Subject: Desk robot for children's spoken English

Hello,

We publish English courses for children and want a small robot companion to sell with them. It sits on the desk, listens, talks back through our Wi-Fi service and shows a drawn face. Our face software is written for 480 x 320 pixels, and the lessons need five touch controls. The character has two ears and two short arms.

It should turn its body at least 50 degrees each way, within a second, turn its head a further 25, and lift either arm by 80, one at a time if need be.

Desks are crowded. Please stay under 250 mm in height and 160 mm across the foot, and let nothing swing outside a 200 mm circle. Children will carry it, so 700 g is the limit. It charges from 5 V USB-C and runs for three hours of lessons at a mean of 2.5 W.

Children will twist whatever moves. That must not break the robot, and afterwards it has to find its positions again by itself. For toy safety, with the base held, it must bear 70 N for ten seconds as a push on the face and as a lengthwise pull on each ear and arm. The battery must be out of reach without a tool. Expect crumbs.

We plan 20,000 a year and can pay 45 US dollars each, packed, at the factory gate. We have no factory. Our contract maker is a plastic toy firm that assembles by hand with ordinary screwdrivers. They will accept moulds with side-moving cores for one or two pieces at most.

Could you send us a concept with your reasoning?

Kind regards,
Product manager, children's courses

The designer's answer:

**What a child's hand does to it**

Normal work is light. The hard cases come from hands. With the face's middle 153 mm above the desk and the waist's seat at 17.3 mm, a 70 N push puts 70 x 0.136 = 9.5 N m on the waist. At the neck's seat, 106 mm up, it is 3.3 N m. A micro servo stalls at 0.18 N m, so neither its shaft nor its gears may lie in that path. Every joint needs its own bearing, hard stops, and a drive that lets go.

**Four turns, and where their servos fit**

Body, head and each arm get one axis. A single servo for both arms would be cheaper, but could not wave one alone. Purpose-made gearmotors with separate sensors would need their own tooling, which 20,000 robots at 45 dollars don't justify. Hobby servos bring motor, gears and position sensor in one case.

The shoulder servos lie back to back on one line, 0.6 mm apart. Their cases reach up to 97 mm, which leaves 9 mm below the neck's seat; a 28.5 mm servo can't stand there, and no shaft from below passes between the cases. So the neck servo rides in the head. The waist servo stands shaft down in the foot of the body.

Waist and neck use the metal-geared MG90S. Above the waist sit about 0.46 kg. Reaching 90°/s in 0.1 s takes 0.46 x 0.04² x 15.7 = 0.012 N m, and friction on the thrust ring adds 4.5 N x 0.15 x 0.021 m = 0.014. That is 0.026 N m against a rated 0.06. A 9 g flipper needs 0.09 N x 0.03 m = 0.003 N m against 0.05. The nylon-geared SG90 is ample there, and it is 2.6 mm shorter below its ears, which keeps the shoulders narrow.

**A drive that lets go and finds itself again**

A plain friction clutch would protect the gears but lose the position. I use a detent: an acetal hub on the servo's spline carries a tooth 0.6 mm high with 50° flanks, and a spring presses a nylon plate with a matching notch onto it. It should slip at 0.12 N m in waist and neck and 0.07 N m in the shoulders, below the servo's stall torque. That is 0.12 / 0.057 = 2.1 N at the side of the head and 0.07 / 0.058 = 1.2 N at a flipper's tip.

The stops lie 2° beyond the working range. On waking, or after a joint was forced, each servo runs 5° past both stops. The link waits at its stop while the tooth slides back into its notch, so no second sensor is needed. All four joints share the same hub and plate.

**Bearings that bypass the servos**

Waist and neck share one acetal spigot: a 28 mm journal under a 32 mm flange that stops the turning part from lifting. The weight rests on an acetal ring, 55 mm across at the waist and 42 at the neck. In the 9.5 N m case the ring's edge and the flange's far side work at a lever of 27.5 + 15 mm, so each sees about 220 N.

Below the waist, three screws clamp the spigot, the base's seat and a 58 x 2.5 mm steel disc. The disc weighs about 48 g, but its main job is to back the plastic seat. It stands on a ring wall of the base's bottom, and four screws around it tie top and bottom together.

At each shoulder an acetal hub turns in a bore of the frame. Its 16 mm flange runs between two walls with 0.12 mm of float, so side loads pass the servo by.

**A frame inside, skins outside**

If the body's shells carried the head, opening them for the battery would release it. Instead a two-part PC-ABS frame traps the shoulder servos and hubs, stands on the foot plate and carries the neck on four gusseted ledges. The ABS shells, 2 mm thick, carry no load from the head.

The 480 x 320 panel measures 85 x 55 mm and sets the size of the head, which is 122 mm wide over its side pads. It shines through a smoked polycarbonate visor. The ears are hollow, and each is screwed to a stem whose flange bears on the inside of the head.

Touch controls on the chest would turn away with the body. I put five dimples in the front of the fixed base, with electrodes beneath.

**Wires through turning joints**

Limited turns make slip rings unnecessary. A ten-wire harness crosses the waist and a twelve-wire one the neck, each through an arc slot in the spigot, clamped on both sides. The slots also pass the plugs.

The cell is a protected 18650 of 3.7 V and 2,600 mAh. The four servos stall at 2 x 0.8 + 2 x 0.65 = 2.9 A, and their converter gives 3 A. It is shut off on a stall.

**Shapes that open in two directions**

At this volume the plastics are injection moulded and the disc and washers stamped. Shoulder holes and neck openings are split by the seams, the USB opening runs out into the base's seam, and screw slots in the frame are open along the draw. Only the front head, with the seats of its side pads, needs side cores. Bearings and clutch hubs are acetal, clutch plates nylon, structure is PC-ABS, and the white skins are ABS.

**Building and opening it**

Clutches go on the centred servos first. The neck is built on its cap, the frame closes round the shoulders, and the cap is screwed on. The base is closed and the frame set on it; then come power board, cell, chest and back. The screen goes on the neck, then the face, main board and back of the head.

For service, four screws from behind release the body's shells, and the cell peels off its pad. Three open the head.

**Check against the brief**

- Height: met, 226.5 mm of 250 to the ear tips. Foot: met, about 145 mm of 160 over the power key.
- Swing: met. An ear's tip reaches 73.4 + 14.5 = 88 mm from the axis, a 176 mm circle of the 200 allowed.
- Mass: to be weighed. I budgeted 550 g, and the pieces add up to about 625 g, without the thicker parts that the 70 N loads call for.
- Turns: met, 60° for the body (50 asked), 30° for the head (25), and flippers from 20° back to 90° forward (80), each alone. At 90°/s, with 0.1 s each to start and stop, 50° takes 0.66 s; to be tested with the harness fitted.
- Face, five touch controls, voice and Wi-Fi: drawn only as far as display, dimples, speaker and boards with connectors. The circuits must be laid out, and the supply converters are still to be tested.
- 5 V USB-C charging: the socket is drawn, the charger's circuit isn't yet. Three hours: to be tested. 2.5 W x 3 h is 7.5 Wh, or 78% of the cell's 9.6 Wh. The servos shut off below 3.5 V, so their share, with converter losses, has to be worked out.
- Forced joints: not met yet at the flippers' stops; the slip torque depends on friction and is to be tested. Against its stop a flipper bears an estimated 1.7 N m, about 29 N at the tip. A child can push harder, so this stop must be strengthened.
- 70 N loads: not met on my estimates. On the face push the waist's spigot begins to yield locally at about 60 N, and frame and foot plate at about 70 N. A flipper held level and pulled forward puts 70 x 0.049 = 3.4 N m on the waist's stop, which I put at 2.8. An ear's pull puts 7.9 N m and a lift of 43 N on the spigot, about its limit too; the ear's screw and stem are still to be worked out. So before release the spigot with its stop lug, the foot plate and the frame must get thicker than in the model that follows; how much has to be worked out, and it costs grams and perhaps height under the servo. Trial mouldings must then settle this.
- Battery: met, behind four screws.
- Crumbs: to be tested. The seams of base, body and head overlap, and cloth backs the grille.
- Side cores: met, one piece. Hand assembly: met, but 66 tapping screws are a lot of labour.
- 45 dollars: not costed. Hobby servos, shared joint pieces and simple moulds serve it, but parts, moulds, labour and packing must be quoted before release.

One danger remains: standing free, the robot tips at a push of about 2 N at face height. A small foot and a large face bring that with them. Even the full 160 mm and 700 g would stand no more than 6.9 x 0.08 / 0.153 = 3.6 N, so it could still fall on a child. That stays open: the feet must move out toward the rim, and I need to ask you whether the base may be wider and heavier. Before release, a fall from the desk has to be tested for sharp edges and a loose cell.

design.py (build123d, millimetres) builds the pieces and their assembly, and ends with product, the parts list, where each made piece names the folder of its shop programs. Its other words: bodies: what moves as one, the first standing still; joins: how the copies of a body hold; joints: a tree, each at 0 in the pose drawn; holds_by: the pair that keeps a setting, or hand, or load; springs: their two ends; cables: drawn only; order: each copy with the way it comes from, and how far; show: about six seconds of the product at work; yearly: how many are made in a year; spec: the ratings, loads, sizes and flows of such a product; drives: what moves each axis; tools: tool points with their payload. Part 1 of 3:

FILE: design.py
"""Pika, a desk robot that talks English with children: it turns on its base, turns its head and lifts two flippers."""

import functools
import math

from build123d import *


# Mouldings and their screws
WALL, THIN, RIB = 2, 1.6, 1.4  # shells, inner pieces, ribs
DRAFT, RIB_DRAFT = 1.2, 0.6  # degrees
PLAY, LEAD_IN = 0.1, 0.3  # a side, between moulded pieces
RUN = 0.15  # a side, in the greased plain bearings
GATE_FLAT = 0.4  # a flat or dimple sinks the gate's mark on a piece that lies in a bore
LIP_H, LIP_IN, REBATE_IN = 1.5, 1.05, 0.95  # half-lap at the seams, measured in from the skin
SCREW_D, HEAD_D, HEAD_H = 2.2, 4.2, 1.8  # pan-head screw for plastics
PILOT, CLEAR, BOSS, WELL = 1.8, 2.5, 4.4, 5.2  # its holes, its boss and the well for its head
PILOT_DEPTH, PEG = 5.8, 2.5
WEB, PILOT_FLOOR = 1.6, 1.5  # behind a skin: the webs of long bosses at their root, and what a cored pilot leaves of the wall
BOARD_T = 1.6
HARNESS_D, HARNESS_GRIP = 3.2, 0.3  # the sleeved harnesses, and how far their clips squeeze them

# Base
BASE_R, BASE_Z, BASE_EDGE = 72, 18, 1.5
BASE_PLAY = 0.45  # a side, at the half-lap
SKIRT_Z, SOLE_Z, SOLE_R = 7, 1, 66  # foot of the upright rim, underside, and where its bevel begins
KEY_R, KEY_ANGLES, KEY_D, KEY_DEPTH = 51.5, (-62, -26, 0, 26, 62), 12, 0.3  # touch dimples, from the front
FOOT_R, FOOT_D, FOOT_H, BASE_SCREW_Z = 57, 12, 2, 8  # four feet over the closing screws
BALLAST_D, BALLAST_T = 58, 2.5  # a steel disc, which also backs the waist's seat
SEAT_RING_R, SEAT_RING_Z, PROP_R, TIE_R = 30, 10, 26, 32.3  # the ring round the ballast, the wall under it, and four screws that tie top and bottom there
TOP_RIB_Z, SOLE_RIB_Z = 11.5, 7.4
CLAMP_X, CLAMP_Y, CLAMP_Z = -6, 33.7, 7  # the base harness lies in two notches, and a tongue of the top presses it down between them
TOUCH_IN, TOUCH_OUT, TOUCH_END = 35, 63, -12  # touch board: its radii, and where its arc ends
SOCKET_BOARD_W, SOCKET_BOARD_R, SOCKET_Y, SOCKET_Z, SOCKET_HOLES = 46, 68.8, 48, 7.6, [(-19, 57), (19, 57)]
USB_Y, USB_W, USB_H, USB_L = 71.6, 8.94, 3.26, 6.8  # USB Type-C receptacle at the back, and its mouth
POWER_ANGLE, POWER_W, POWER_H, POWER_FLANGE, POWER_TRAVEL, SWITCH_R = -13, 6, 3, 8.4, 0.2, 66.3  # power key beside it
SWITCH_LEGS, SWITCH_HOLE_D = 4.25, 0.9  # its Alps SKRTLAE010 stands in the board on two guide legs
PORT_Z = SOCKET_Z + BOARD_T + USB_H / 2

# Yaw joints, waist and neck alike; heights from the seat of the thrust ring
WAIST_Z, NECK_Z = 17.3, 106
BALLAST_Z = WAIST_Z - WALL - BALLAST_T
WAIST_RANGE, NECK_RANGE, OVERRUN = 60, 30, 2  # each way, and on to the stops
RING_T, WAIST_RING_D, NECK_RING_D = 1.2, 55, 42
JOURNAL_D, JOURNAL_H, SPIGOT_D, SPIGOT_H, SPIGOT_FLOOR = 28, 5.4, 32, 7, 1.8
SPIGOT_SCREW_R, SPIGOT_SCREWS = 10.6, (0, 90, 180)
SLOT_R, SLOT_W, SLOT_ARC = 9.6, 5.2, 90  # cable slot, toward the front; it passes a JST SH plug of 13 x 2.8
SLEEVE_T, SLEEVE_L = 1.2, 4.8  # the sleeve that lines it through seat and ballast
LUG_W, LUG_R, STOP_W = 5.5, 19.4, 4  # stop lug, toward the back, and the blocks that it meets
FOOT_PLATE_R, NECK_PLATE_R = 31.5, 21.7
FOOT_RING_R, FOOT_RIB_Z, FOOT_WEB_Z = 20.2, 8, 4.4  # the foot plate's ring and ribs, and its floor within the ring
NECK_FLANGE_R, NECK_FLANGE_Z, PLATE_BOSS_Z = 24.5, 5.7, 9
YAW_COLLAR_Z, BRACKET_L, BRACKET_W, POST_SINK, CLIP_Y = 8.4, 44, 16.4, 0.6, -12.5
CAP_R, CAP_T, CAP_FLANGE_R, CAP_FLANGE_Z, CAP_SCREW = 22.1, 2.6, 24.8, 102.7, (13, 14)

# Micro servos, as sold: an MG90S in waist and neck, an SG90 in each shoulder; heights from the underside of the ears
SERVO_L, SERVO_W, SERVO_AXIS, SERVO_TIP = 22.8, 12.2, 6.1, 14
SERVO_DOWN, SERVO_UP = {"yaw": 18.5, "arm": 15.9}, {"yaw": 6, "arm": 6.8}
SERVO_EARS, SERVO_EAR_T, SERVO_HOLES = 32.3, 2.5, (-19.2, 8.6)
COLLAR_D, COLLAR_H, GEAR_COVER_D, GEAR_COVER_X, SERVO_LEAD = 11.6, 4, 5.6, -6.6, 4  # the lead leaves so far above the case's bottom
SPLINE_D, SPLINE_ROOT, SPLINE_TEETH, SPLINE_H = 4.8, 4.3, 21, 3  # the clutch stands on the spline's last 3
SERVO_MID, SERVO_TOP = SERVO_AXIS - SERVO_L / 2, SERVO_TIP - SPLINE_H
YAW_DECK_Z = YAW_COLLAR_Z + SERVO_TOP - SERVO_EAR_T

# Detent clutch, greased, on all four axes; heights from its foot on the spline
CLUTCH_D, CLUTCH_SLEEVE, CLUTCH_GAP, CLUTCH_FACE, CLUTCH_H = 10.4, 6.9, 0.3, 1.3, 7.1
TOOTH_W, TOOTH_H, TOOTH_FLANK, CLUTCH_PLATE_T = 1.9, 0.6, 50, 1.5
RAMP_H, RAMP_ANGLE = 0.25, 25  # ramps beside the notch draw the tooth in from 9 degrees off, twice the way to a stop with all play
KEY_W, KEY_ROOT, KEY_START, CLUTCH_BORE = 2, 4.55, CLUTCH_FACE + TOOTH_H + 0.3, 10.7  # the keys begin beyond the tooth, which passes them as the clutch slips
HORN_SPAN = 5.5  # over the two horns that lengthen each keyway of the plate
SPRING_D, SPRING_WIRE, SPRING_COILS, SPRING_FREE = 8.6, 0.7, 2, {"arm": 7.4, "yaw": 9.4}  # ends closed and ground; they press with 7.7 and 12.6 N
SPRING_L = CLUTCH_H - CLUTCH_FACE - CLUTCH_PLATE_T
WASHER_D, WASHER_T = 8.4, 0.6

# Body: height and radius of its skin
BODY_ROWS = [(17.5, 31), (22, 35.4), (28, 40), (35, 43), (46, 44.3), (62, 43.7), (80, 40.9), (92, 37.4), (99, 34.5), (104, 30.4), (106.6, 26.6), (108.2, 23.4)]
BODY_FOOT_Z, BODY_TOP_Z = 19.4, 106.7
GRILLE_Z, GRILLE_R, GRILLE_PITCH, GRILLE_STEP = 44, 18.3, 4.9, 1.3
SLOTS = [(9, 2.5, 1.1), (14.5, 2.2, 1), (GRILLE_R, 1.7, 0.9)]  # up to this radius: length, height
MIC_Z, MIC_HOLE, MIC_DIMPLE, MIC_DIMPLE_DEPTH = 81, 1.5, 5, 0.5
MIC_SEAT_Y, MIC_BOARD_Y, MIC_BOARD, MIC_PITCH, BOOT_D = -38.1, -32.3, (22, 14.5), 16, 6
SPEAKER_D, SPEAKER_H, SPEAKER_RIM, MAGNET_D, SPEAKER_SEAT_Y = 40, 9, 1.6, 18, -32.4
SPEAKER_TAGS, SPEAKER_GASKET = (-15, -2), (SPEAKER_D + 3, SPEAKER_D - 4)
GASKET_T, GASKET_SET, MESH_T = 2, 1.35, 0.3  # the speaker's foam, free and squeezed, and its mesh
CUP_SCREW_R, CUP_SCREWS, CUP_EAR, CUP_MOUTH = 25.5, (90, 200, 340), 3, 25
BODY_SCREWS = [(x * side, z) for x, z in ((34, 38), (33, 66)) for side in (-1, 1)]
CELL_D, CELL_L, CELL_Y, CELL_Z = 19, 70, 21.7, 27.5  # protected 18650 pack at its largest
CELL_PLAY, CELL_END_PLAY, CELL_PAD, CELL_PAD_R = 0.3, 1, (14, 30, 6), 1

# Body frame
FRAME_W, FRAME_DEEP, FRAME_TOP, FRAME_ARCH, FRAME_LEG = 29, 7.9, 98.9, 56.5, 22.4
FRAME_SCREWS = [(x * side, z) for x, z in ((25.9, 76), (25.9, 46)) for side in (-1, 1)]
FRAME_PINS, FRAME_FOOT, FRAME_FOOT_T = [(-10, 63), (10, 63)], (25.1, 14.8), 4.2
DRIVER_R, GUSSET_H, LEDGE_WIDTH, BODY_LUG_D = 3.6, 14, 7, 5.3  # room round the screws of feet and ledges, their gussets, and the lugs for the shells
FRAME_CLIP_Y, FRAME_CLIP_Z = -13.1, 94  # where the neck harness is held
POWER_BOARD, POWER_BOARD_Y, POWER_BOARD_Z, POWER_BOARD_PITCH = (58, 38), -13, 66, 39

# Shoulders and flippers
SHOULDER_Z, ARM_SWING = 91, 42
ARM_RANGE = (-20, 90)  # forward from hanging
SHOULDER_X = 0.3 + SERVO_DOWN["arm"] + SERVO_TOP  # the clutch's foot
HUB_D, HUB_FLANGE_D, HUB_LUG_R, HUB_NOSE_D, HUB_FLATS = 13.2, 16, 10.3, 12, 7.2
HUB_FLANGE, HUB_JOURNAL, HUB_STEP, HUB_END, HUB_WALL = 2.2, 6.7, 9.3, 12.7, 1.3  # from the clutch's foot
HUB_FLOAT, HUB_CONE = 0.12, 3  # the flange's float in its groove, by which the flipper cocks half a degree at most, and the slope of its faces
BARREL_D, ARM_ROOT_R, ARM_L, ARM_TIP = 16, 8.5, 58, 17
ARM_WALL = 1.5
ARM_ROWS = [  # along the flipper from its pivot: back edge, front edge, inner face, seam, outer face
    (-8.5, -8.5, 8.5, 36.9, 39.5, 43.3), (0, -8.6, 8.6, 39.2, 42, 46.8), (12, -12, 10, 42.3, 45.3, 51.3),
    (26, -16, 14, 44.7, 48.3, 55.3), (40, -16, 18.5, 45.6, 49.5, 57.6), (58, -12, 18, 45.7, 49.3, 57.3)]
ARM_SCREW, PLUG_D = (40, -1), 6  # the plugged screw in the inner face: along, forward
ARM_SCREW_X, PLUG_X, PLUG_T = 49.6, 45.7, 1.8

# Head
HEAD_TURN = -6
HEAD_W, HEAD_MID, HEAD_TOP, HEAD_LOW = 57.3, 153, 210.3, 106  # half width; heights of widest line, crown and chin
HEAD_SEAM, HEAD_FRONT = 7, 57
HEAD_BACK = 50
HEAD_ROUND, HEAD_FULL = (2.15, 2.6), {-1: 3.4, 1: 2.15}  # fullness: above and below the widest line; face and back
VISOR = [(0, 182.3), (8, 182.9), (16, 184.4), (24, 185.4), (31, 184), (37.5, 179.4), (43, 171.4), (46.4, 162.5), (47.6, 153), (47, 144),
         (44.8, 136), (41.3, 130.5), (35.5, 126.6), (26, 123.1), (14, 121.2), (0, 120.7)]  # half the outline of its rim
RIM_W, RIM_PROUD, VISOR_SUNK = 2, 0.3, 0.1
LEDGE_W = 5.5
PAD_Y, PAD_Z, PAD_L, PAD_H, PAD_X, PAD_CROWN, PAD_GAP, BEZEL_W = -15, 149.5, 25.5, 21, 61, 100, 0.4, 2.6
PAD_T, PAD_PEGS = 1.4, (-11, 1)
EAR_TIP, EAR_AXIS, EAR_R, EAR_FLARE = (34, 65, 212), (0.13, 0.78, 0.61), 14.5, 10
EAR_ANGLES = range(95, 455, 10)  # at which its rim is drawn
EAR_BOSS, EAR_BOSS_Z, EAR_SEAT = (-7, 0), 1, 35.6  # its boss, across and along the ear's axis, and the seat on the head below
STEM_W, STEM_WALL, STEM_FLANGE, STEM_SOCKET, EAR_KEY = 8.2, 1.3, (12.4, 11, 4), 2.4, 1  # the square stem between them, and the key that clocks the ear on it
EAR_DRAW = 0.4  # left under the boss, so that the screw draws the ear's rim onto the head
HEAD_SCREWS = [(0, -18, 200), (-35.8, -13, 120.6), (35.8, -13, 120.6)]
DISPLAY, DISPLAY_Y, DISPLAY_Z = (85, 55, 3), -25.5, 153.5  # 3.5-inch panel
WINDOW, WINDOW_R, MASK_Y = (74, 49), 7, -36
DISPLAY_GASKET = (DISPLAY[0] - 1, DISPLAY[1] + 0.4, 5), (WINDOW[0] + 0.2, WINDOW[1] + 0.2, WINDOW_R)  # outline and window
CUSHION_T, CUSHION_SET = 1.5, 1  # its foam, free and squeezed
FACE_SCREWS = [(x * side, z) for x, z in ((20, 189), (26, 120.5)) for side in (-1, 1)]
MASK_LUGS, MASK_PITCH, MASK_CUP_D = ((185, 1), (122, -1)), 7, 7.4  # above and below the display: a screw and, on that side of it, a peg
JAW_X, JAW_T, JAW_H = {-1: 4.5, 1: 9}, 1.6, 5  # both shells hook over the neck plate's flange
HEAD_FOOT, FOIL_Y = (13, -14), -3
MAIN_BOARD, MAIN_BOARD_Y, MAIN_BOARD_Z, MAIN_BOARD_PITCH = (62, 46), -16, 170, (54, 28)

# Connectors, as sold: pitch, width beyond the pins, height, body from and to along the way in, plug's overhang
CONNECTOR = {"GH": (1.25, 4.5, 4.25, -1.6, 2.45, 3), "SH": (1, 3, 2.95, -1.7, 2.55, 2), "MF": (3, 6.65, 4.4, -4.95, 4.95, 7.4)}
HOUSING = {"GH": ("JST GH", 1, 2.5, 4.15), "SH": ("JST SH", 1, 2, 2.8), "MF": ("Molex Micro-Fit 3.0", 8.5, 3.85, 4.3)}  # name, amperes a contact; the plug's width beyond the pins, and its height
CLIP_HOLES, CLIP_HOLE_D = [(-5.15, -0.35), (5.15, -0.35)], 2.41  # the Micro-Fit header has two solder clips
PLUG_GRIP = 0.04
SOCKETS = {  # board, family and ways, place on the board, and the way its mouth looks (0: toward the board's -y)
    "base up": ("Socket board", "SH", 10, CLAMP_X, SOCKET_Y + 3.3, 0), "base touch": ("Socket board", "GH", 4, 8, SOCKET_Y + 3.3, 0),
    "touch": ("Touch board", "GH", 4, -42.5, -15.4, 180), "mic": ("Microphone board", "GH", 5, 0, 6.2, 180),
    "body down": ("Power board", "SH", 10, 0, -15.7, 0), "body up": ("Power board", "SH", 12, 0, 15.7, 180), "body mic": ("Power board", "GH", 5, 22.4, 15.7, 180),
    "speaker": ("Power board", "GH", 2, -19, -15.7, 0), "cell": ("Power board", "MF", 3, 15, -14, 0), "waist": ("Power board", "GH", 3, -11.2, -15.7, 0),
    "left": ("Power board", "GH", 3, 12.3, 15.7, 180), "right": ("Power board", "GH", 3, -12.3, 15.7, 180),
    "head down": ("Main board", "SH", 12, 0, -19.7, 0), "neck": ("Main board", "GH", 3, -16, -19.7, 0), "crown": ("Main board", "GH", 2, 27.7, -2, 90)}

X, Y, Z = Vector(1, 0, 0), Vector(0, 1, 0), Vector(0, 0, 1)
FAR = 150
LOW = (Align.CENTER, Align.CENTER, Align.MIN)
CUT, KEEP = Mode.SUBTRACT, Mode.INTERSECT


def tan(degrees):
    return math.tan(math.radians(degrees))


def polar(r, degrees, z=0):
    return Vector(r * math.cos(math.radians(degrees)), r * math.sin(math.radians(degrees)), z)


def across(y):
    """The plane at y on which a sketch has the product's x and z; it faces forward."""
    return Plane.XZ.offset(-y)


def rod(at, way, d, length, draft=0):
    """A pin or boss, d across at `at`, that widens along `way` by the draft."""
    plane = Plane(origin=at, z_dir=way)
    return Solid.make_cone(d / 2, d / 2 + length * tan(draft), length, plane) if draft else Solid.make_cylinder(d / 2, length, plane)


def pilot(at, way, depth=PILOT_DEPTH, d=PILOT, draft=RIB_DRAFT):
    """A cored hole with a lead-in."""
    profile = section([(0, 0), (d / 2 + LEAD_IN, 0), (d / 2, LEAD_IN), (d / 2 - depth * tan(draft), depth), (0, depth)])
    return Solid.revolve(Plane(origin=at, z_dir=way) * profile, 360, Axis(at, way))


def section(points):
    """A face in the XZ plane through points (radius, height)."""
    return Face(Wire.make_polygon([(r, 0, z) for r, z in points]))


def block(x, y, z, narrows=None):
    """A box between pairs of coordinates; as a rib or pocket it narrows toward the given direction."""
    box = Solid.make_box(*(abs(b - a) for a, b in (x, y, z)), Plane((min(x), min(y), min(z))))
    if narrows is None:
        return box
    root, *_, tip = box.faces().sort_by(Axis((0, 0, 0), narrows))
    return Solid.extrude_taper(root if root.normal_at().dot(narrows) > 0 else -root, tip.center() - root.center(), RIB_DRAFT)


def fork(at, way, d=CLEAR):
    """The notch for a screw in a foot that stands on `at`; it is open along `way`, in which the foot is drawn."""
    with BuildSketch(Plane(Vector(at) - Z, x_dir=way, z_dir=Z)) as notch:
        with Locations((2, 0)):
            SlotCenterToCenter(4, d)
    return Solid.extrude(notch.sketch.face(), Z * (FRAME_FOOT_T + 2))


def gate_flat(along, r):
    """What a gate's flat takes off a rim of radius r about z."""
    return whole(along, r - GATE_FLAT, r + 1)


def web(at, toward, start=1.5):
    """A thin rib that ties a front shell's boss at `at` to the wall; `toward` is the angle up from x."""
    return block((0, 20), (-start, -start - 19), (-WEB / 2, WEB / 2), Y).rotate(Axis.Y, -toward).translate(at)


def cored(places, room):
    """Pilots that run forward through their bosses until they end in the wall, so that no solid rod stands behind a skin."""
    return [pilot(p, -Y, 24, PILOT + 0.05) & room for p in places]


def whole(along, start, end):
    """All that lies between two planes across X, Y or Z."""
    return block(*((start, end) if along == axis else (-2 * FAR, 2 * FAR) for axis in (X, Y, Z)))


def oval(degrees, fullness):
    """The point of a unit superellipse at an angle: fullness 2 is a circle, 4 nearly a square."""
    c, s = math.cos(math.radians(degrees)), math.sin(math.radians(degrees))
    r = (abs(c) ** fullness + abs(s) ** fullness) ** (-1 / fullness)
    return r * c, r * s


def loop(points):
    return Wire([Edge.make_spline(points, periodic=True, parameters=list(range(len(points) + 1)))])


# ---------------------------------------------------------------- skins


@functools.cache
def body_form(wall=0):
    """The egg-shaped body, `wall` inside its skin."""
    skin = Edge.make_spline([Vector(r, 0, z) for z, r in BODY_ROWS])
    points = [skin @ (k / 30) + (skin % (k / 30)).cross(Y) * wall for k in range(31)]
    with BuildPart() as form:
        add(Solid.make_loft([loop([polar(p.X, a, p.Z) for a in range(90, 450, 10)]) for p in points]))
        with BuildSketch(Plane.YZ):  # its top falls from the seam by the draft
            ridge, eaves = BODY_TOP_Z - wall, BODY_TOP_Z - wall - FAR / 2 * tan(RIB_DRAFT)
            Polygon((-FAR / 2, eaves), (0, ridge), (FAR / 2, eaves), (FAR / 2, FAR), (-FAR / 2, FAR), align=None)
        extrude(amount=FAR / 2, both=True, mode=CUT)
    return form.part


def head_section(side, angle, wall):
    """The head's outline across y, from the seam (angle 0) to the face (side -1) or the back (side 1) at 90."""
    size, out = oval(angle, HEAD_FULL[side]) if angle > 0 else (1, math.radians(angle))
    deep = out * ((HEAD_FRONT if side < 0 else HEAD_BACK) - wall)
    wide, up, down = (size * (half - wall - deep * tan(DRAFT)) for half in (HEAD_W, HEAD_TOP - HEAD_MID, HEAD_MID - HEAD_LOW))
    ring = [oval(a, HEAD_ROUND[a < 0 or a > 180]) for a in range(-90, 270, 10)]
    return loop([Vector(wide * c, HEAD_SEAM + side * deep, HEAD_MID + s * (up if s > 0 else down)) for c, s in ring])


@functools.cache
def head_form(side, wall=0):
    """Half of the head, `wall` inside its skin; all but the skin itself run on past the seam."""
    return Solid.make_loft([head_section(side, 4.4 * k, wall) for k in range(-bool(wall), 21)])


def head_lap(wall, start, end):
    """The outline at the seam, `wall` inside the skin, from y = start to end."""
    return Solid.extrude(Face(head_section(-1, 0, wall)).translate((0, start - HEAD_SEAM, 0)), (0, end - start, 0))


@functools.cache
def visor_outline():
    """Points on the skin round the visor's rim, each with the way inward."""
    half = [Vector(x, 0, z) for x, z in VISOR[::-1]]
    line = Edge.make_spline(half + [Vector(-p.X, 0, p.Z) for p in half[-2:0:-1]], periodic=True)
    places = [(k + 0.5) / 48 for k in range(48)]
    return [(min((hit for hit, _ in head_form(-1).find_intersection_points(Axis(line @ u, Y))), key=Y.dot), (line % u).cross(Y)) for u in places]


@functools.cache
def visor_prism(inset, draft=0):
    """What lies in front of the head's middle within that outline, less `inset`; it narrows forward by the draft."""
    return Solid.make_loft([loop([p + Y * (y - p.Y) + inward * (inset + (p.Y - y) * tan(draft)) for p, inward in visor_outline()]) for y in (-20, -60)], ruled=True)


def pad_prism(side, grow, start, end, draft=0):
    """The D of a side pad, grown all round, from x = start out to end."""
    with BuildPart() as prism:
        for x, more in ((start, grow + (end - start) * tan(draft)), (end, grow)):
            with BuildSketch(Plane.YZ.offset(side * x)) as outline:
                with Locations((PAD_Y, PAD_Z)):
                    Ellipse(PAD_L + more, PAD_H / 2 + more)
                    with Locations((-more, 0)):
                        Rectangle(FAR, FAR, align=(Align.MIN, Align.CENTER), mode=KEEP)
                fillet(outline.vertices().group_by(Axis.X)[0], 2 + more / 2)
        loft(ruled=True)
    return prism.part


def pad_crown(side, sunk):
    """The ball of which a side pad's face is a part."""
    return Solid.make_sphere(PAD_CROWN - sunk, Plane((side * (PAD_X - PAD_CROWN), HEAD_SEAM - 2, PAD_Z + 1), x_dir=(-side, 0, 0), z_dir=Z))


def ear_plane(side=1):
    """Origin in the middle of the ear's round tip, z along the ear, x outward."""
    axis = Vector(side * EAR_AXIS[0], *EAR_AXIS[1:])
    return Plane((side * EAR_TIP[0], *EAR_TIP[1:]), x_dir=axis.cross(Z) * side, z_dir=axis)


def ear_point(side, place, down):
    return ear_plane(side).from_local_coords((place[0], side * place[1], -down))


def ear_form(wall=0):
    """A cone with a round tip, along z."""
    r, long = EAR_R - wall, 70 + wall
    with BuildPart() as form:
        with BuildSketch(Plane.XZ):
            with BuildLine():
                tip = CenterArc((0, 0), r, EAR_FLARE, 90 - EAR_FLARE)
                Polyline(tip @ 1, (0, -long), ((tip @ 0).X + (long + (tip @ 0).Y) * tan(EAR_FLARE), -long), tip @ 0)
            make_face()
        revolve(axis=Axis.Z)
    return form.part


@functools.cache
def ear_rim(wall):
    """Points round the ear, `wall` inside its skin, where it meets the back of the head."""
    head = ear_plane().to_local_coords(head_form(1))
    lines = [Axis(polar((EAR_R - wall) / polar(1, EAR_FLARE).X, a), polar(tan(EAR_FLARE), a, -1)) for a in EAR_ANGLES]
    return [max((hit for hit, _ in head.find_intersection_points(line)), key=Z.dot) for line in lines]


def ear_root(lift=0):
    """All that lies under the ear's rim, which follows the head and ends in a level land."""
    land = ear_rim(0.9)
    rings = [loop([p + Z * lift for p in ring]) for ring in ([polar(8, a, -EAR_SEAT / 2) for a in EAR_ANGLES], ear_rim(THIN + 0.4), land,
                                                             [polar(FAR / 2, a, p.Z) for a, p in zip(EAR_ANGLES, land)], [polar(FAR / 2, a, -FAR) for a in EAR_ANGLES])]
    return Solid(Shell([Face(rings[0]), Face(rings[-1]), *(Face.make_surface_from_curves(a.edge(), b.edge()) for a, b in zip(rings, rings[1:]))]))


def arm_row(along):
    """The flipper's sizes at any place, on one smooth curve through its rows."""
    weights = [math.prod((along - other[0]) / (row[0] - other[0]) for other in ARM_ROWS if other is not row) for row in ARM_ROWS]
    return [sum(w * row[k] for w, row in zip(weights, ARM_ROWS)) for k in range(1, 6)]


@functools.cache
def arm_form(wall=0):
    """The left flipper, hanging from a pivot on the x axis, `wall` inside its skin."""
    waist, ends = ARM_L - ARM_TIP, [polar(1, a) for a in (85, 72, 56, 38, 19)]
    places = [(-(ARM_ROOT_R - wall) * p.Y, p.X) for p in ends] + [(waist * k / 9, 1) for k in range(10)] + [(waist + (ARM_TIP - wall) * p.Y, p.X) for p in ends[::-1]]
    wires = []
    for along, size in places:
        back, front, inner, seam, outer = arm_row(along)
        ring = [oval(a, 2.2) for a in range(-90, 270, 15)]
        wires.append(loop([Vector(seam + s * size * ((outer - seam if s > 0 else seam - inner) - wall), -(back + front) / 2 + c * size * ((front - back) / 2 - wall), -along) for c, s in ring]))
    return Solid.make_loft(wires)


@functools.cache
def arm_outside(shift=0):
    """All that lies outboard of the flipper's seam."""
    places = [-ARM_ROOT_R + (ARM_L + ARM_ROOT_R) * k / 12 for k in range(13)]
    with BuildPart() as side:
        with BuildSketch(across(0)):
            with BuildLine():
                seam = Spline(*[(arm_row(along)[3] + shift, -along) for along in [places[0] - 2, *places[1:-1], places[-1] + 2]])
                Polyline(seam @ 1, ((seam @ 1).X, -FAR), (FAR, -FAR), (FAR, FAR), ((seam @ 0).X, FAR), seam @ 0)
            make_face()
        extrude(amount=FAR / 2, both=True)
    return side.part


# ---------------------------------------------------------------- base


def base_screws(r=FOOT_R):
    return [polar(r, 45 + 90 * k) for k in range(4)]


def cable_slot(grow=0):
    """The arc through which a harness passes a yaw joint."""
    with BuildSketch() as slot:
        SlotArc(Edge.make_three_point_arc(*(polar(SLOT_R, 270 + a * SLOT_ARC / 2) for a in (-1, 0, 1))), SLOT_W + 2 * grow)
    return slot.sketch


def spigot_screws(z=0):
    return [polar(SPIGOT_SCREW_R, a, z) for a in SPIGOT_SCREWS]


def spigot_seat(z):
    """What is cut through a spigot's seat at height z: the bore for its pilot, the window for its sleeve, and the screws' holes."""
    window = Solid.extrude(cable_slot(SLEEVE_T + PLAY).face().translate(Z * (z + 1)), -Z * 4)
    return [pilot(Z * z, -Z, 3, HUB_D + 2 * PLAY, 0), window, *[rod(p, -Z, CLEAR, 3) for p in spigot_screws(z)]]


def ring_rib(r, root, tip):
    """A round rib about z between two heights."""
    narrow = RIB / 2 - abs(tip - root) * tan(RIB_DRAFT)
    return Solid.revolve(section([(r - RIB / 2, root), (r + RIB / 2, root), (r + narrow, tip), (r - narrow, tip)]), 360, Axis.Z)


def rear_notches():
    """Openings for the USB plug and the power key, open toward the base's seam: angle from the back, half width, bottom, top."""
    return [(angle, w / 2 + 2 * PLAY, PORT_Z - h / 2 - PLAY, PORT_Z + h / 2 + PLAY) for angle, w, h in ((0, USB_W, USB_H), (POWER_ANGLE, POWER_W, POWER_H))]


def rear_openings():
    return [block((-w, w), (BASE_R - 4, BASE_R + 1), (0, high)).rotate(Axis.Z, a) for a, w, _, high in rear_notches()]


def usb_relief(low, high, out=USB_Y - 1):
    """Lets the socket board reach into the wall."""
    return block((-6.5, 6.5), (BASE_R - 5, out), (low, high))


def make_base_top():
    seat_r, under = WAIST_RING_D / 2 + 0.3, BASE_Z - WALL
    with BuildPart() as top:
        with BuildSketch(Plane.XZ) as profile:
            Polygon((0, WAIST_Z), (seat_r, WAIST_Z), (seat_r + 0.1, BASE_Z), (BASE_R - 0.3, BASE_Z), (BASE_R, SKIRT_Z), (BASE_R - REBATE_IN, SKIRT_Z),
                    (BASE_R - 1, SKIRT_Z + LIP_H + 0.2), (BASE_R - WALL, SKIRT_Z + LIP_H + 0.2), (BASE_R - WALL - 0.2, under), (seat_r + 3, under), (seat_r + 1, WAIST_Z - WALL), (0, WAIST_Z - WALL), align=None)
            fillet(profile.vertices().group_by(Axis.Y)[-1].sort_by(Axis.X)[-1], BASE_EDGE)
            fillet(profile.vertices().filter_by_position(Axis.Y, under - 0.1, under + 0.1).sort_by(Axis.X)[-1], 0.8)
        revolve(axis=Axis.Z)
        closing = base_screws() + base_screws(TIE_R)
        add([rod(p + Z * BASE_SCREW_Z, Z, BOSS, under - BASE_SCREW_Z + 0.5, DRAFT) for p in closing] + [ring_rib(SEAT_RING_R, under + 0.5, SEAT_RING_Z)])
        add([block((SEAT_RING_R, BASE_R - 1.2), (-RIB / 2, RIB / 2), (TOP_RIB_Z, under + 0.5), -Z).rotate(Axis.Z, a) for a in (0, 45, 135, 180)])
        add(block((-RIB / 2, RIB / 2), (SEAT_RING_R, SOCKET_Y - 4), (TOP_RIB_Z, under + 0.5), -Z))
        add(ring_rib(SEAT_RING_R, under + 0.5, CLAMP_Z + HARNESS_D / 2 - HARNESS_GRIP) & block((CLAMP_X - 4, CLAMP_X + 4), (0, FAR), (0, SEAT_RING_Z + 1), -Z))  # the clamp's tongue
        add(spigot_seat(WAIST_Z) + [pilot(p + Z * BASE_SCREW_Z, Z, under - BASE_SCREW_Z) for p in closing], mode=CUT)
        add(rear_openings() + [usb_relief(0, SOCKET_Z + BOARD_T + 0.8)], mode=CUT)
        ball = (KEY_D ** 2 / 4 + KEY_DEPTH ** 2) / (2 * KEY_DEPTH)
        add([Solid.make_sphere(ball, Plane(polar(KEY_R, 270 + a, BASE_Z + ball - KEY_DEPTH), x_dir=Z, z_dir=X)) for a in KEY_ANGLES], mode=CUT)
    return top.part


def base_wells(grow=0):
    return [rod(p + Z * (BASE_SCREW_Z - THIN + grow), -Z, WELL + 2 * grow, BASE_SCREW_Z - THIN + grow - SOLE_Z - 1.5 * bool(grow), DRAFT) for p in base_screws() + base_screws(TIE_R)]


def make_base_bottom():
    floor, lip = SOLE_Z + WALL, BASE_R - REBATE_IN - BASE_PLAY
    board = [Vector(x, y, SOCKET_Z) for x, y in SOCKET_HOLES]
    with BuildPart() as bottom:
        with BuildSketch(Plane.XZ) as profile:
            Polygon((0, SOLE_Z), (SOLE_R, SOLE_Z), (BASE_R - 0.3, SKIRT_Z), (lip, SKIRT_Z), (lip - 0.05, SKIRT_Z + LIP_H), (lip - 1.05, SKIRT_Z + LIP_H), (lip - 1.1, SKIRT_Z + 0.4),
                    (SOLE_R - 0.8, floor), (0, floor), align=None)
            fillet(profile.vertices().group_by(Axis.Y)[0].sort_by(Axis.X)[-1], 3)
        revolve(axis=Axis.Z)
        add([rod(p + Z * (floor + 0.8), -Z, FOOT_D + 2.4, 1.3, 30) for p in base_screws()] + base_wells(THIN))
        add([rod(p, -Z, BOSS, p.Z - floor + 0.5, DRAFT) for p in board])
        add([ring_rib(PROP_R, floor - 0.5, BALLAST_Z), block((CLAMP_X - 5, 0), (CLAMP_Y - RIB / 2, CLAMP_Y + RIB / 2), (floor - 0.5, CLAMP_Z + 3), Z)])
        add([block((PROP_R, SOCKET_Y + 2 if a == 90 else SOLE_R), (-RIB / 2, RIB / 2), (floor - 0.5, SOLE_RIB_Z), Z).rotate(Axis.Z, a) for a in range(0, 360, 45)])
        with BuildSketch(across(CLAMP_Y + 1)):  # the harness's notches, with a wide mouth
            with Locations((CLAMP_X, CLAMP_Z)):
                Circle(HARNESS_D / 2)
                Polygon((-HARNESS_D / 2, 0), (HARNESS_D / 2, 0), (HARNESS_D, BALLAST_Z), (-HARNESS_D, BALLAST_Z), align=None)
        extrude(amount=CLAMP_Y - PROP_R + 5, mode=CUT)
        add([block((-14, 14), (y - RIB / 2, y + RIB / 2), (floor - 0.5, SOCKET_Z), Z) for y in (SOCKET_Y + 2, SOCKET_Y + 14)])
        add(usb_relief(SOCKET_Z, BASE_Z, FAR), mode=CUT)
        rim = rod(Z * SKIRT_Z, Z, 2 * BASE_R - 0.2, 6) - rod(Z * SKIRT_Z, Z, 2 * (lip - 1.05), 6)
        add([rim & block((PLAY - w, w - PLAY), (0, FAR), (SKIRT_Z, low)).rotate(Axis.Z, a) for a, w, low, _ in rear_notches()])  # tongues that close the notches
        add(usb_relief(SOCKET_Z, BASE_Z), mode=CUT)
        add(base_wells() + [rod(p + Z * FOOT_H, -Z, FOOT_D + 0.4, FOOT_H) for p in base_screws()] + [rod(p, Z, CLEAR, 10) for p in base_screws() + base_screws(TIE_R)], mode=CUT)
        add([pilot(p, -Z, 5.5) for p in board], mode=CUT)
    return bottom.part


def make_ballast():
    """The spigot's screws clamp it under the waist's seat, and it stands on a wall of the base's bottom."""
    with BuildPart() as plate:
        with BuildSketch():
            Circle(BALLAST_D / 2)
            add(cable_slot(SLEEVE_T + PLAY), mode=CUT)
            with Locations(*spigot_screws()):
                Circle(CLEAR / 2, mode=CUT)
        extrude(amount=BALLAST_T)
    return plate.part


def make_power_key():
    """Its face looks along z; its back meets the switch, and the flange keeps it in the base with half a millimetre of float."""
    with BuildPart() as key:
        with BuildSketch():
            RectangleRounded(POWER_FLANGE, POWER_H, 0.5)
        extrude(amount=-1)
        with BuildSketch():
            RectangleRounded(POWER_W, POWER_H, 0.8)
        extrude(amount=3.2, taper=RIB_DRAFT)
        fillet(key.faces().sort_by(Axis.Z)[-1].edges(), 0.4)
    return key.part


# ---------------------------------------------------------------- yaw joints


def thrust_ring(d):
    with BuildPart() as ring:
        with BuildSketch():
            Circle(d / 2)
            Circle(JOURNAL_D / 2 + 0.2, mode=CUT)
        extrude(amount=RING_T)
        chamfer(ring.edges().group_by(Axis.Z)[-1], LEAD_IN)
    return ring.part


def make_waist_ring():
    return thrust_ring(WAIST_RING_D)


def make_neck_ring():
    return thrust_ring(NECK_RING_D)


def clutch_keys(start, end):
    """The two ribs in a clutch plate's bore."""
    return [block((side * KEY_ROOT, side * (CLUTCH_BORE / 2 + 0.4)), (-KEY_W / 2 + 0.05, KEY_W / 2 - 0.05), (start, end)) for side in (-1, 1)]


def make_yaw_spigot():
    """Stands still on base or body, screwed from below: journal, retaining flange, stop lug, the socket for the clutch plate, and the harness's sleeve."""
    r, wall, bore = JOURNAL_D / 2, JOURNAL_D / 2 - THIN, CLUTCH_BORE / 2
    with BuildPart() as spigot:
        with BuildSketch(Plane.XZ):
            Polygon((bore, -1.2), (HUB_D / 2 - LEAD_IN, -1.2), (HUB_D / 2, -0.9), (HUB_D / 2, 0), (r - 0.4, 0), (r - 0.05, 0.4), (r, JOURNAL_H), (SPIGOT_D / 2, JOURNAL_H), (SPIGOT_D / 2 - 0.05, SPIGOT_H),
                    (wall, SPIGOT_H), (wall - 0.1, SPIGOT_FLOOR), (HUB_D / 2 + 0.3, SPIGOT_FLOOR), (HUB_D / 2 + 0.2, SPIGOT_H), (bore + 0.1 + LEAD_IN, SPIGOT_H), (bore + 0.08, SPIGOT_H - LEAD_IN), align=None)
        revolve(axis=Axis.Z)
        add(block((-LUG_W / 2, LUG_W / 2), (r, LUG_R), (JOURNAL_H, SPIGOT_H)))
        add([key & rod(-Z * 2, Z, HUB_D, 10) for key in clutch_keys(-1.2, YAW_COLLAR_Z - KEY_START)])
        for a, p in zip(SPIGOT_SCREWS, spigot_screws(SPIGOT_H - 0.2)):  # bosses, tied to both walls
            ties = [block((start, end), (-half, half), (1, p.Z), Z).rotate(Axis.Z, a) for start, end, half in ((bore + 1, SPIGOT_SCREW_R, RIB / 2), (SPIGOT_SCREW_R, wall + 0.5, BOSS / 2 - 0.4))]
            add([rod(p, -Z, BOSS, p.Z - 1, RIB_DRAFT), *ties])
        extrude(cable_slot(SLEEVE_T), -SLEEVE_L, taper=RIB_DRAFT)
        for depth in (SPIGOT_FLOOR / 2 + 0.2, -SLEEVE_L - SPIGOT_FLOOR):
            extrude(cable_slot().face().translate(Z * SPIGOT_FLOOR / 2), depth, taper=-RIB_DRAFT, mode=CUT)
        chamfer(spigot.faces().sort_by(Axis.Z)[0].edges(), LEAD_IN)
        add([pilot(p, Z, SPIGOT_H, PILOT - 0.05, 0) for p in spigot_screws()], mode=CUT)
    return spigot.part


def yaw_posts():
    return [Vector(side * SERVO_HOLES[0], 0, YAW_DECK_Z - WALL + POST_SINK) for side in (1, -1)]


def yaw_plate(rim, turn, bosses):
    """Turns round the spigot on the thrust ring: its rim, its range each way, and the bosses for the frame that it carries."""
    bore, floor, collar = JOURNAL_D / 2 + RUN, RING_T + WALL, JOURNAL_H - 2 * RUN
    with BuildPart() as plate:
        with BuildSketch(Plane.XZ):
            Polygon((bore, RING_T), *rim, (bore + 1.9, rim[-1][1]), (bore + 1.8, collar), (bore + 0.05 + LEAD_IN, collar), (bore + 0.05, collar - LEAD_IN), align=None)
        revolve(axis=Axis.Z)
        add([rod(p, -Z, BOSS, p.Z - floor + 0.5, RIB_DRAFT) for p in yaw_posts() + bosses])
        add([block((side * LUG_W / 2, side * (LUG_W / 2 + STOP_W)), (SPIGOT_D / 2 + 0.4, LUG_R + 0.8), (floor - 0.5, SPIGOT_H), Z).rotate(Axis.Z, -side * (turn + OVERRUN)) for side in (-1, 1)])
        add([pilot(p, -Z, p.Z - floor) for p in yaw_posts() + bosses], mode=CUT)
    return plate.part


def frame_feet():
    return [Vector(FRAME_FOOT[0] * sx, FRAME_FOOT[1] * sy, PLATE_BOSS_Z) for sy in (-1, 1) for sx in (-1, 1)]


def make_foot_plate():
    r, floor = FOOT_PLATE_R, RING_T + WALL
    with BuildPart() as plate:
        ring = [(FOOT_RING_R + THIN + 0.1, floor), (FOOT_RING_R + THIN, FOOT_RIB_Z), (FOOT_RING_R + 0.1, FOOT_RIB_Z), (FOOT_RING_R, FOOT_WEB_Z)]
        add(yaw_plate([(r - 0.5, RING_T), (r, RING_T + 0.5), (r - 0.05, floor), *ring], WAIST_RANGE, frame_feet()))
        rib, reach = (floor - 0.5, FOOT_RIB_Z), math.hypot(*FRAME_FOOT) - THIN
        add([block((FOOT_RING_R + 0.8, reach), (-THIN / 2, THIN / 2), rib, Z).rotate(Axis.Z, math.degrees(math.atan2(p.Y, p.X))) for p in frame_feet()])
        add([block((side * FRAME_FOOT[0] - THIN / 2, side * FRAME_FOOT[0] + THIN / 2), (THIN - FRAME_FOOT[1], FRAME_FOOT[1] - THIN), rib, Z) for side in (-1, 1)])
        add([rod((side * (FRAME_LEG + FRAME_W) / 2, 0, PLATE_BOSS_Z + 2), -Z, PEG, PLATE_BOSS_Z + 2.5 - floor, RIB_DRAFT) for side in (-1, 1)])  # pins that locate the frame
        add([block((x - THIN / 2, x + THIN / 2), (FOOT_RING_R + 0.3, CELL_Y + 6), (floor - 0.5, CELL_Z - WAIST_Z), Z) for x in (-4, 4)])  # the cell stands on these
        add(gate_flat(X, r), mode=CUT)
    return plate.part


def head_feet():
    return [Vector(side * HEAD_FOOT[0], HEAD_FOOT[1], PLATE_BOSS_Z) for side in (-1, 1)]


def make_neck_plate():
    r, z = NECK_PLATE_R, NECK_FLANGE_Z
    rim = [(r - 0.4, RING_T), (r - 0.1, RING_T + 0.3), (r, z), (NECK_FLANGE_R, z), (NECK_FLANGE_R - 0.05, z + THIN), (r - THIN, z + THIN), (r - THIN - 0.1, RING_T + WALL)]
    return yaw_plate(rim, NECK_RANGE, head_feet())


def make_servo_bracket():
    """The servo hangs in its window by the ears, which lie on z = 0. The clip in front holds the harness on the side that turns."""
    with BuildPart() as bracket:
        with BuildSketch():
            RectangleRounded(BRACKET_L, BRACKET_W, 4)
            with Locations((0, CLIP_Y)):
                Circle(HARNESS_D / 2 + THIN)
                Rectangle(HARNESS_D + 2 * THIN, -CLIP_Y - BRACKET_W / 2, align=(Align.CENTER, Align.MIN))
                Circle((HARNESS_D - HARNESS_GRIP) / 2, mode=CUT)
                Polygon((-1.1, 0), (-1.1, -1.6), (-2.4, -4), (2.4, -4), (1.1, -1.6), (1.1, 0), align=None, mode=CUT)
        extrude(amount=-WALL)
        add(rod((SERVO_HOLES[1], 0, -8.6), Z, BOSS, 7, RIB_DRAFT))
        with BuildSketch():
            with Locations((SERVO_MID, 0)):
                Rectangle(SERVO_L + 4 * PLAY, SERVO_W + 4 * PLAY)
            with Locations(*[(p.X, 0) for p in yaw_posts()]):
                Circle(CLEAR / 2)
        extrude(amount=-WALL, mode=CUT)
        with BuildSketch(Plane.XY.offset(-WALL)):  # seats for the posts; one runs out into the window
            with Locations(*[(p.X, 0) for p in yaw_posts()]):
                Circle(BOSS / 2 + PLAY)
            with Locations((SERVO_HOLES[0], 0)):
                Rectangle(BOSS, BOSS - 1, align=(Align.MIN, Align.CENTER))
        extrude(amount=POST_SINK, mode=CUT)
        add(pilot((SERVO_HOLES[1], 0, 0), -Z, 7.6), mode=CUT)
    return bracket.part


def cap_screws():
    """Where the neck cap's bosses stand in the frame's ledges."""
    return [Vector(CAP_SCREW[0] * sx, CAP_SCREW[1] * sy, FRAME_TOP - POST_SINK) for sy in (-1, 1) for sx in (-1, 1)]


def make_neck_cap():
    """Screwed on the frame, it closes the top of the body and carries the neck's spigot; its seat is z = 0."""
    low = CAP_FLANGE_Z - NECK_Z
    with BuildPart() as cap:
        with BuildSketch(Plane.XZ):
            Polygon((0, 0), (CAP_R - 0.05, 0), (CAP_R, low + THIN), (CAP_FLANGE_R - 0.05, low + THIN), (CAP_FLANGE_R, low), (CAP_R - WALL, low), (CAP_R - WALL - 0.1, -CAP_T), (0, -CAP_T), align=None)
        revolve(axis=Axis.Z)
        bosses, (x, y), rib = [p - Z * NECK_Z for p in cap_screws()], CAP_SCREW, (FRAME_TOP + POST_SINK - NECK_Z, 0.5 - CAP_T)
        add([rod(p, Z, BOSS, -p.Z - CAP_T + 0.5, RIB_DRAFT) for p in bosses])
        add([block((side * (x + 0.2), side * (x + 0.2 + THIN)), (-y, y), rib, -Z) for side in (-1, 1)] + [block((-x, x), (y - THIN / 2, y + THIN / 2), rib, -Z)])
        add(spigot_seat(0) + [pilot(p, Z, 6.5) for p in bosses], mode=CUT)
        add([block((-1.1, 1.1), (side * (CAP_R + 0.6), side * FAR), (low, 0)) for side in (-1, 1)], mode=CUT)  # notches for the shells' keys
    return cap.part


# ---------------------------------------------------------------- clutch


def spline(play=0):
    """The servo's 21-tooth output."""
    return Face(Wire.make_polygon([polar((SPLINE_ROOT if k % 2 else SPLINE_D) / 2 + play, 180 * k / SPLINE_TEETH) for k in range(2 * SPLINE_TEETH)]))


def detent(height, flank=TOOTH_FLANK, width=TOOTH_W):
    """A V across the clutch's face."""
    tip = width / 2 - height / tan(flank)
    with BuildPart() as tooth:
        with BuildSketch(Plane.XZ):
            Polygon((-width / 2, CLUTCH_FACE), (width / 2, CLUTCH_FACE), (tip, CLUTCH_FACE + height), (-tip, CLUTCH_FACE + height), align=None)
        extrude(amount=CLUTCH_D, both=True)
    return tooth.part


def make_clutch_hub():
    with BuildPart() as hub:
        with BuildSketch(Plane.XZ):
            Polygon((0, CLUTCH_GAP), (CLUTCH_D / 2 - 0.1, CLUTCH_GAP), (CLUTCH_D / 2 - 0.1, CLUTCH_FACE), (CLUTCH_SLEEVE / 2, CLUTCH_FACE), (CLUTCH_SLEEVE / 2 - 0.06, CLUTCH_H - LEAD_IN),
                    (CLUTCH_SLEEVE / 2 - LEAD_IN, CLUTCH_H), (0, CLUTCH_H), align=None)
        revolve(axis=Axis.Z)
        add(detent(TOOTH_H) & rod((0, 0, 0), Z, CLUTCH_D - 0.4, CLUTCH_H))
        add([Solid.extrude(spline(0.02), Z * SPLINE_H), rod((0, 0, 0), Z, SCREW_D, CLUTCH_H), rod((0, 0, CLUTCH_GAP + LEAD_IN), -Z, SPLINE_D + 0.1, 1, 30)], mode=CUT)
        add(gate_flat(X, CLUTCH_D / 2 - 0.1), mode=CUT)
    return hub.part


def make_clutch_plate():
    with BuildPart() as plate:
        with BuildSketch(Plane.XY.offset(CLUTCH_FACE)):
            Circle(CLUTCH_D / 2)
            Circle(CLUTCH_SLEEVE / 2 + PLAY, mode=CUT)
            with PolarLocations(KEY_ROOT - 0.05, 2):
                Rectangle(2, KEY_W + PLAY, align=(Align.MIN, Align.CENTER), mode=CUT)
        extrude(amount=CLUTCH_PLATE_T)
        with BuildSketch(Plane.XY.offset(CLUTCH_FACE + CLUTCH_PLATE_T)):  # horns, outside the spring
            Circle(CLUTCH_D / 2)
            Circle(KEY_ROOT - 0.05, mode=CUT)
            Rectangle(FAR, HORN_SPAN, mode=KEEP)
            Rectangle(FAR, KEY_W + PLAY, mode=CUT)
        extrude(amount=TOOTH_H)
        mouth = TOOTH_W + 2 * RAMP_H * (1 / tan(RAMP_ANGLE) - 1 / tan(TOOTH_FLANK))
        add([detent(TOOTH_H + PLAY / 2), detent(RAMP_H, RAMP_ANGLE, mouth), gate_flat(Y, CLUTCH_D / 2)], mode=CUT)
    return plate.part


def make_clutch_spring():
    with BuildPart() as spring:
        Cylinder(SPRING_D / 2, SPRING_L, align=LOW)
        Cylinder(SPRING_D / 2 - SPRING_WIRE, SPRING_L, align=LOW, mode=CUT)
    return spring.part


def make_clutch_washer():
    with BuildPart() as washer:
        Cylinder(WASHER_D / 2, WASHER_T, align=LOW)
        Cylinder(SCREW_D / 2, WASHER_T, align=LOW, mode=CUT)
    return washer.part


# ---------------------------------------------------------------- body frame


def hub_flange(grow=0):
    """Flange and lug of a shoulder hub lie within this disc; its faces are flat cones, so that their groove has draft."""
    inner, outer, low, high = CLUTCH_BORE / 2 + LEAD_IN, HUB_LUG_R + 1, CLUTCH_GAP - grow, HUB_FLANGE + grow
    fall = (outer - inner) * tan(HUB_CONE)
    return Solid.revolve(section([(0, low), (inner, low), (outer, low + fall), (outer, high - fall), (inner, high), (0, high)]), 360, Axis.Z)

def frame_room(side):
    """The pockets of a frame half, open toward y = 0: both servos with their ears and leads, the hubs, and the hollow of beam and legs."""
    deep, way = (0, side * (SERVO_W / 2 + PLAY)), Y * side
    ear_x, case, groove = SHOULDER_X - SERVO_TOP, SERVO_UP["arm"] - SERVO_TOP + 2 * PLAY, CLUTCH_GAP - HUB_FLOAT / 2
    case_x, lead_x = SHOULDER_X + case, ear_x - SERVO_DOWN["arm"] + SERVO_LEAD
    low, high = SHOULDER_Z + SERVO_AXIS - SERVO_L - 1.5 * PLAY, SHOULDER_Z + SERVO_AXIS + 1.5 * PLAY
    stop = (ARM_RANGE[1] - ARM_RANGE[0]) / 2 + OVERRUN
    with BuildPart() as room:
        with BuildSketch(across(0)):
            Polygon((0, FRAME_ARCH + THIN), (FRAME_LEG + THIN, FRAME_ARCH + THIN), (FRAME_LEG + THIN, WAIST_Z + PLATE_BOSS_Z + WALL), (FRAME_W - THIN, WAIST_Z + PLATE_BOSS_Z + WALL),
                    (FRAME_W - THIN, low - THIN), (0, low - THIN), align=None)
            mirror(about=Plane.YZ)
        extrude(amount=-deep[1], taper=RIB_DRAFT)
        add([rod((x, 0, z), way, BOSS, FRAME_DEEP, DRAFT) for x, z in FRAME_SCREWS] + [rod((x, 0, z), way, PEG + 2.2, FRAME_DEEP, DRAFT) for x, z in FRAME_PINS], mode=CUT)
        add(block((-case_x, case_x), deep, (low, high), way))
        for s in (-1, 1):
            add(block((s * (ear_x - 1.5 * PLAY), s * (ear_x + SERVO_EAR_T + 1.5 * PLAY)), deep, (low - 3, FRAME_TOP + 1), way))
            add(block((s * (lead_x - 2), s * (lead_x + 2)), (0, side * 3.6), (high - 1, FRAME_TOP + 1), way))
            axis = Plane((s * SHOULDER_X, 0, SHOULDER_Z), x_dir=Z, z_dir=X * s)
            with BuildSketch(mode=Mode.PRIVATE) as sweep:  # the hub's flange, and the arc in which its lug runs; the arc's ends are the stops
                ends = [Rot(0, 0, -k * stop) * Pos(-2 * HUB_LUG_R * far, k * LUG_W / 2) for k, far in ((1, 0), (1, 1), (-1, 1), (-1, 0))]
                Polygon(*[tuple(p.position)[:2] for p in ends[:2]], (-2 * HUB_LUG_R, 0), *[tuple(p.position)[:2] for p in ends[2:]], align=None)
                Circle(HUB_LUG_R + 0.25, mode=KEEP)
                Circle(HUB_FLANGE_D / 2 + PLAY)
            inboard = axis.offset(case - 2 * PLAY)
            swept = Solid.extrude(inboard * sweep.sketch.face(), X * s * (HUB_JOURNAL - case))
            add(swept & block((s * (case_x - 2 * PLAY), s * (SHOULDER_X + groove - THIN)), (0, side * 2 * HUB_LUG_R), (low, FRAME_TOP + 5), way))  # a hollow, the inboard thrust wall, then the groove
            add(swept & axis.location * hub_flange(HUB_FLOAT / 2))
            add([rod(inboard.from_local_coords((x, 0)), X * s, d + 4 * PLAY, 1 - case) for x, d in ((0, COLLAR_D), (GEAR_COVER_X, GEAR_COVER_D))])
            add(rod(axis.origin + X * s, X * s, HUB_D + 2 * PLAY, HUB_JOURNAL))
    return room.part


def frame_pin_holes():
    """Half in each frame half, for the foot plate's pins."""
    return [rod((side * (FRAME_LEG + FRAME_W) / 2, 0, WAIST_Z + PLATE_BOSS_Z - 1), Z, PEG + 2 * PLAY, WALL + 1.5) for side in (-1, 1)]


def ledge(at, side, up, start, end):
    """A forked ledge from x = start to end for a screw at `at`; it lies above (up 1) or below that point, and two gussets brace it."""
    way, root, face = Y * side, side * (FRAME_DEEP - 1), at.Z + up * FRAME_FOOT_T
    toe = at.Y - side * DRIVER_R
    with BuildPart() as piece:
        add([block((x, x + k * RIB), (root, toe), (face - up, face + up * GUSSET_H), way) for x, k in ((min(start, end) + PLAY, 1), (max(start, end) - PLAY, -1))])
        with BuildSketch(Plane.YZ):
            Polygon((toe, face), (side * (FRAME_DEEP - 0.3), face + up * GUSSET_H), (toe, face + up * 2 * GUSSET_H), align=None)
        extrude(amount=FRAME_W, both=True, mode=CUT)
        add(block((start, end), (root, at.Y + side * 2.6), (at.Z, face + up * 0.07), way))
        add(fork((at.X, at.Y, min(at.Z, face)), way), mode=CUT)
    return piece.part


def frame_half(side):
    way, foot_z, step = Y * side, WAIST_Z + PLATE_BOSS_Z, SHOULDER_Z - 7
    with BuildPart() as half:
        with BuildSketch(across(0)):
            Polygon((0, FRAME_ARCH), (FRAME_LEG, FRAME_ARCH), (FRAME_LEG, foot_z), (FRAME_W, foot_z), (FRAME_W, step), (FRAME_LEG + 2.4, step), (FRAME_LEG + 2.4, FRAME_TOP), (0, FRAME_TOP), align=None)
            mirror(about=Plane.YZ)
        extrude(amount=-side * FRAME_DEEP, taper=RIB_DRAFT)
        for s in (-1, 1):
            axis = Plane((s * SHOULDER_X, 0, SHOULDER_Z), x_dir=Z, z_dir=X * s)
            inner, r, sleeve = -COLLAR_H - THIN, HUB_FLANGE_D / 2 + RIB, HUB_D / 2 + THIN
            housing = section([(0, inner - 0.3), (r, inner), (r, HUB_FLANGE + 0.8), (sleeve + PLAY, HUB_FLANGE + 2), (sleeve, HUB_JOURNAL - PLAY), (0, HUB_JOURNAL)])
            chin = section([(0, inner - 0.3), (HUB_LUG_R + THIN, inner), (HUB_LUG_R + THIN, HUB_FLANGE + 1.5), (0, HUB_FLANGE + 1.8)])
            add(Solid.revolve(axis * housing, 360, Axis(axis.origin, X)))
            add(Solid.revolve(axis * Rot(0, 0, 91) * chin, 178, Axis(axis.origin, axis.z_dir)) & whole(Y, -side, side * (FRAME_FOOT[1] - DRIVER_R)))  # flat beside the driver's way to the feet
            add(ledge(Vector(s * FRAME_FOOT[0], side * FRAME_FOOT[1], foot_z), side, 1, s * (FRAME_LEG + 0.15), s * (FRAME_W - 0.15)))
            top = Vector(s * CAP_SCREW[0], side * CAP_SCREW[1], FRAME_TOP - PLAY)
            add(ledge(top, side, -1, top.X - LEDGE_WIDTH / 2, top.X + LEDGE_WIDTH / 2) - fork(top + Z * (1 + PLAY - POST_SINK), way, BOSS + 2 * PLAY))  # with a seat for the cap's boss
        add([frame_room(side), whole(Y, 0, -side * FAR)] + frame_pin_holes(), mode=CUT)
    return half.part


def frame_clip_room():
    """Between the jaws of the neck harness's clip, and on through the frame's wall."""
    half = (HARNESS_D - HARNESS_GRIP) / 2 + PLAY
    return block((-half, half), (1 - SERVO_W / 2, FRAME_CLIP_Y - HARNESS_D), (FRAME_CLIP_Z - 1.8, FRAME_CLIP_Z + 1.8), -Y)


def make_front_frame():
    board = [Vector(side * POWER_BOARD_PITCH / 2, POWER_BOARD_Y, POWER_BOARD_Z) for side in (-1, 1)]
    with BuildPart() as frame:
        add(frame_half(-1))
        for x, z in BODY_SCREWS:  # lugs between the shells' bosses, as deep as the frame
            add([rod((x, -FRAME_DEEP, z), Y, BODY_LUG_D, FRAME_DEEP, RIB_DRAFT), block((math.copysign(FRAME_W - 0.8, x), x), (0, 0.3 - FRAME_DEEP), (z - THIN, z + THIN), -Y)])
        add([rod((x, 0, z), -Y, CLEAR, FRAME_DEEP, RIB_DRAFT) for x, z in BODY_SCREWS], mode=CUT)
        barbs = FRAME_CLIP_Y - HARNESS_D
        add(block((-HARNESS_D, HARNESS_D), (0.5 - FRAME_DEEP, barbs - RIB), (FRAME_CLIP_Z - 1.5, FRAME_CLIP_Z + 1.5), -Y))
        add([frame_clip_room(), Solid.extrude(Face(Wire.make_polygon([(-1, barbs + 1), (-1, barbs - 0.5), (-2.4, barbs - 2.5), (2.4, barbs - 2.5), (1, barbs - 0.5), (1, barbs + 1)])).translate(Z * (FRAME_CLIP_Z - 2)), Z * 4)], mode=CUT)
        add([rod(p, Y, BOSS, -POWER_BOARD_Y - FRAME_DEEP + 0.5, DRAFT) for p in board] + [rod((x, 2.5, z), -Y, PEG - 0.2, 2.5, 2) for x, z in FRAME_PINS])
        add([block((-9, 9), (0.5 - FRAME_DEEP, POWER_BOARD_Y), (z - RIB / 2, z + RIB / 2), -Y) for z in (FRAME_ARCH + 1, POWER_BOARD_Z + 15)])
        add([pilot(p, Y, 5.6) for p in board] + [pilot((x, 0, z), -Y, 6.3) for x, z in FRAME_SCREWS], mode=CUT)
    return frame.part


def make_rear_frame():
    with BuildPart() as frame:
        add(frame_half(1))
        add([rod((x, 0, z), Y, CLEAR, FRAME_DEEP + 1, RIB_DRAFT) for x, z in FRAME_SCREWS] + [pilot((x, 0, z), Y, 4, PEG + PLAY) for x, z in FRAME_PINS], mode=CUT)
    return frame.part


def make_cell_pad():
    with BuildPart() as pad:
        with BuildSketch():
            RectangleRounded(*CELL_PAD[:2], CELL_PAD_R)
        extrude(amount=CELL_PAD[2])
    return pad.part


# ---------------------------------------------------------------- body shells


def body_openings():
    """Foot, neck and both shoulders."""
    return [rod((0, 0, 0), Z, 2 * (FOOT_PLATE_R + 0.3), BODY_FOOT_Z + 6), rod((0, 0, CAP_FLANGE_Z + 1), Z, 2 * (CAP_R + PLAY), 30),
            rod((-FAR / 2, 0, SHOULDER_Z), X, 2 * (ARM_ROOT_R + 0.7), FAR)]


def body_shell(side):
    with BuildPart() as shell:
        add(body_form())
        add(body_form(WALL), mode=CUT)
        with BuildPart(mode=Mode.PRIVATE) as shelf:  # under the neck cap's flange
            add(block((-FAR / 3, FAR / 3), (side * CAP_FLANGE_R * 1.5, -side * 2), (CAP_FLANGE_Z - 2, CAP_FLANGE_Z + 0.1), -Y * side))
            add(rod((0, 0, 0), Z, 2 * CAP_R + 2, FAR), mode=CUT)
            add(block((-1, 1), (side * (CAP_R + 1), side * FAR / 4), (CAP_FLANGE_Z - 0.5, CAP_FLANGE_Z + 3)))  # its key
            add(body_form(1.3), mode=KEEP)
        add(shelf.part)
        add(body_openings() + [Solid.revolve(Rot(0, 0, 90) * section([(0, 0), (60, 0), (60, BODY_FOOT_Z + 1.5), (0, BODY_FOOT_Z - 1.7)]), 360, Axis.Z)], mode=CUT)
        low, high = BODY_FOOT_Z + 4, SHOULDER_Z - ARM_ROOT_R - 2  # the half-lap runs between them
        if side < 0:
            add([whole(Y, 0, FAR), body_form(REBATE_IN) & block((-FAR, FAR), (-LIP_H - 0.2, 1), (low - 0.3, high + 0.3))], mode=CUT)
        else:
            add(whole(Y, -FAR, 0) - (body_form(LIP_IN) & block((-FAR, FAR), (-LIP_H, 1), (low, high))), mode=CUT)
    return shell.part


def grille():
    rows = round(GRILLE_R / GRILLE_STEP)
    places = [((k + row % 2 / 2) * GRILLE_PITCH, row * GRILLE_STEP) for row in range(-rows, rows + 1) for k in range(-4, 5)]
    with BuildSketch(across(-34)) as slots:
        for inner, (outer, length, height) in zip([-1] + [ring[0] for ring in SLOTS], SLOTS):
            with Locations(*[(x, GRILLE_Z + z) for x, z in places if inner < math.hypot(x, z) <= outer + 0.5 * (outer == GRILLE_R)]):
                SlotOverall(length, height)
    return slots.sketch
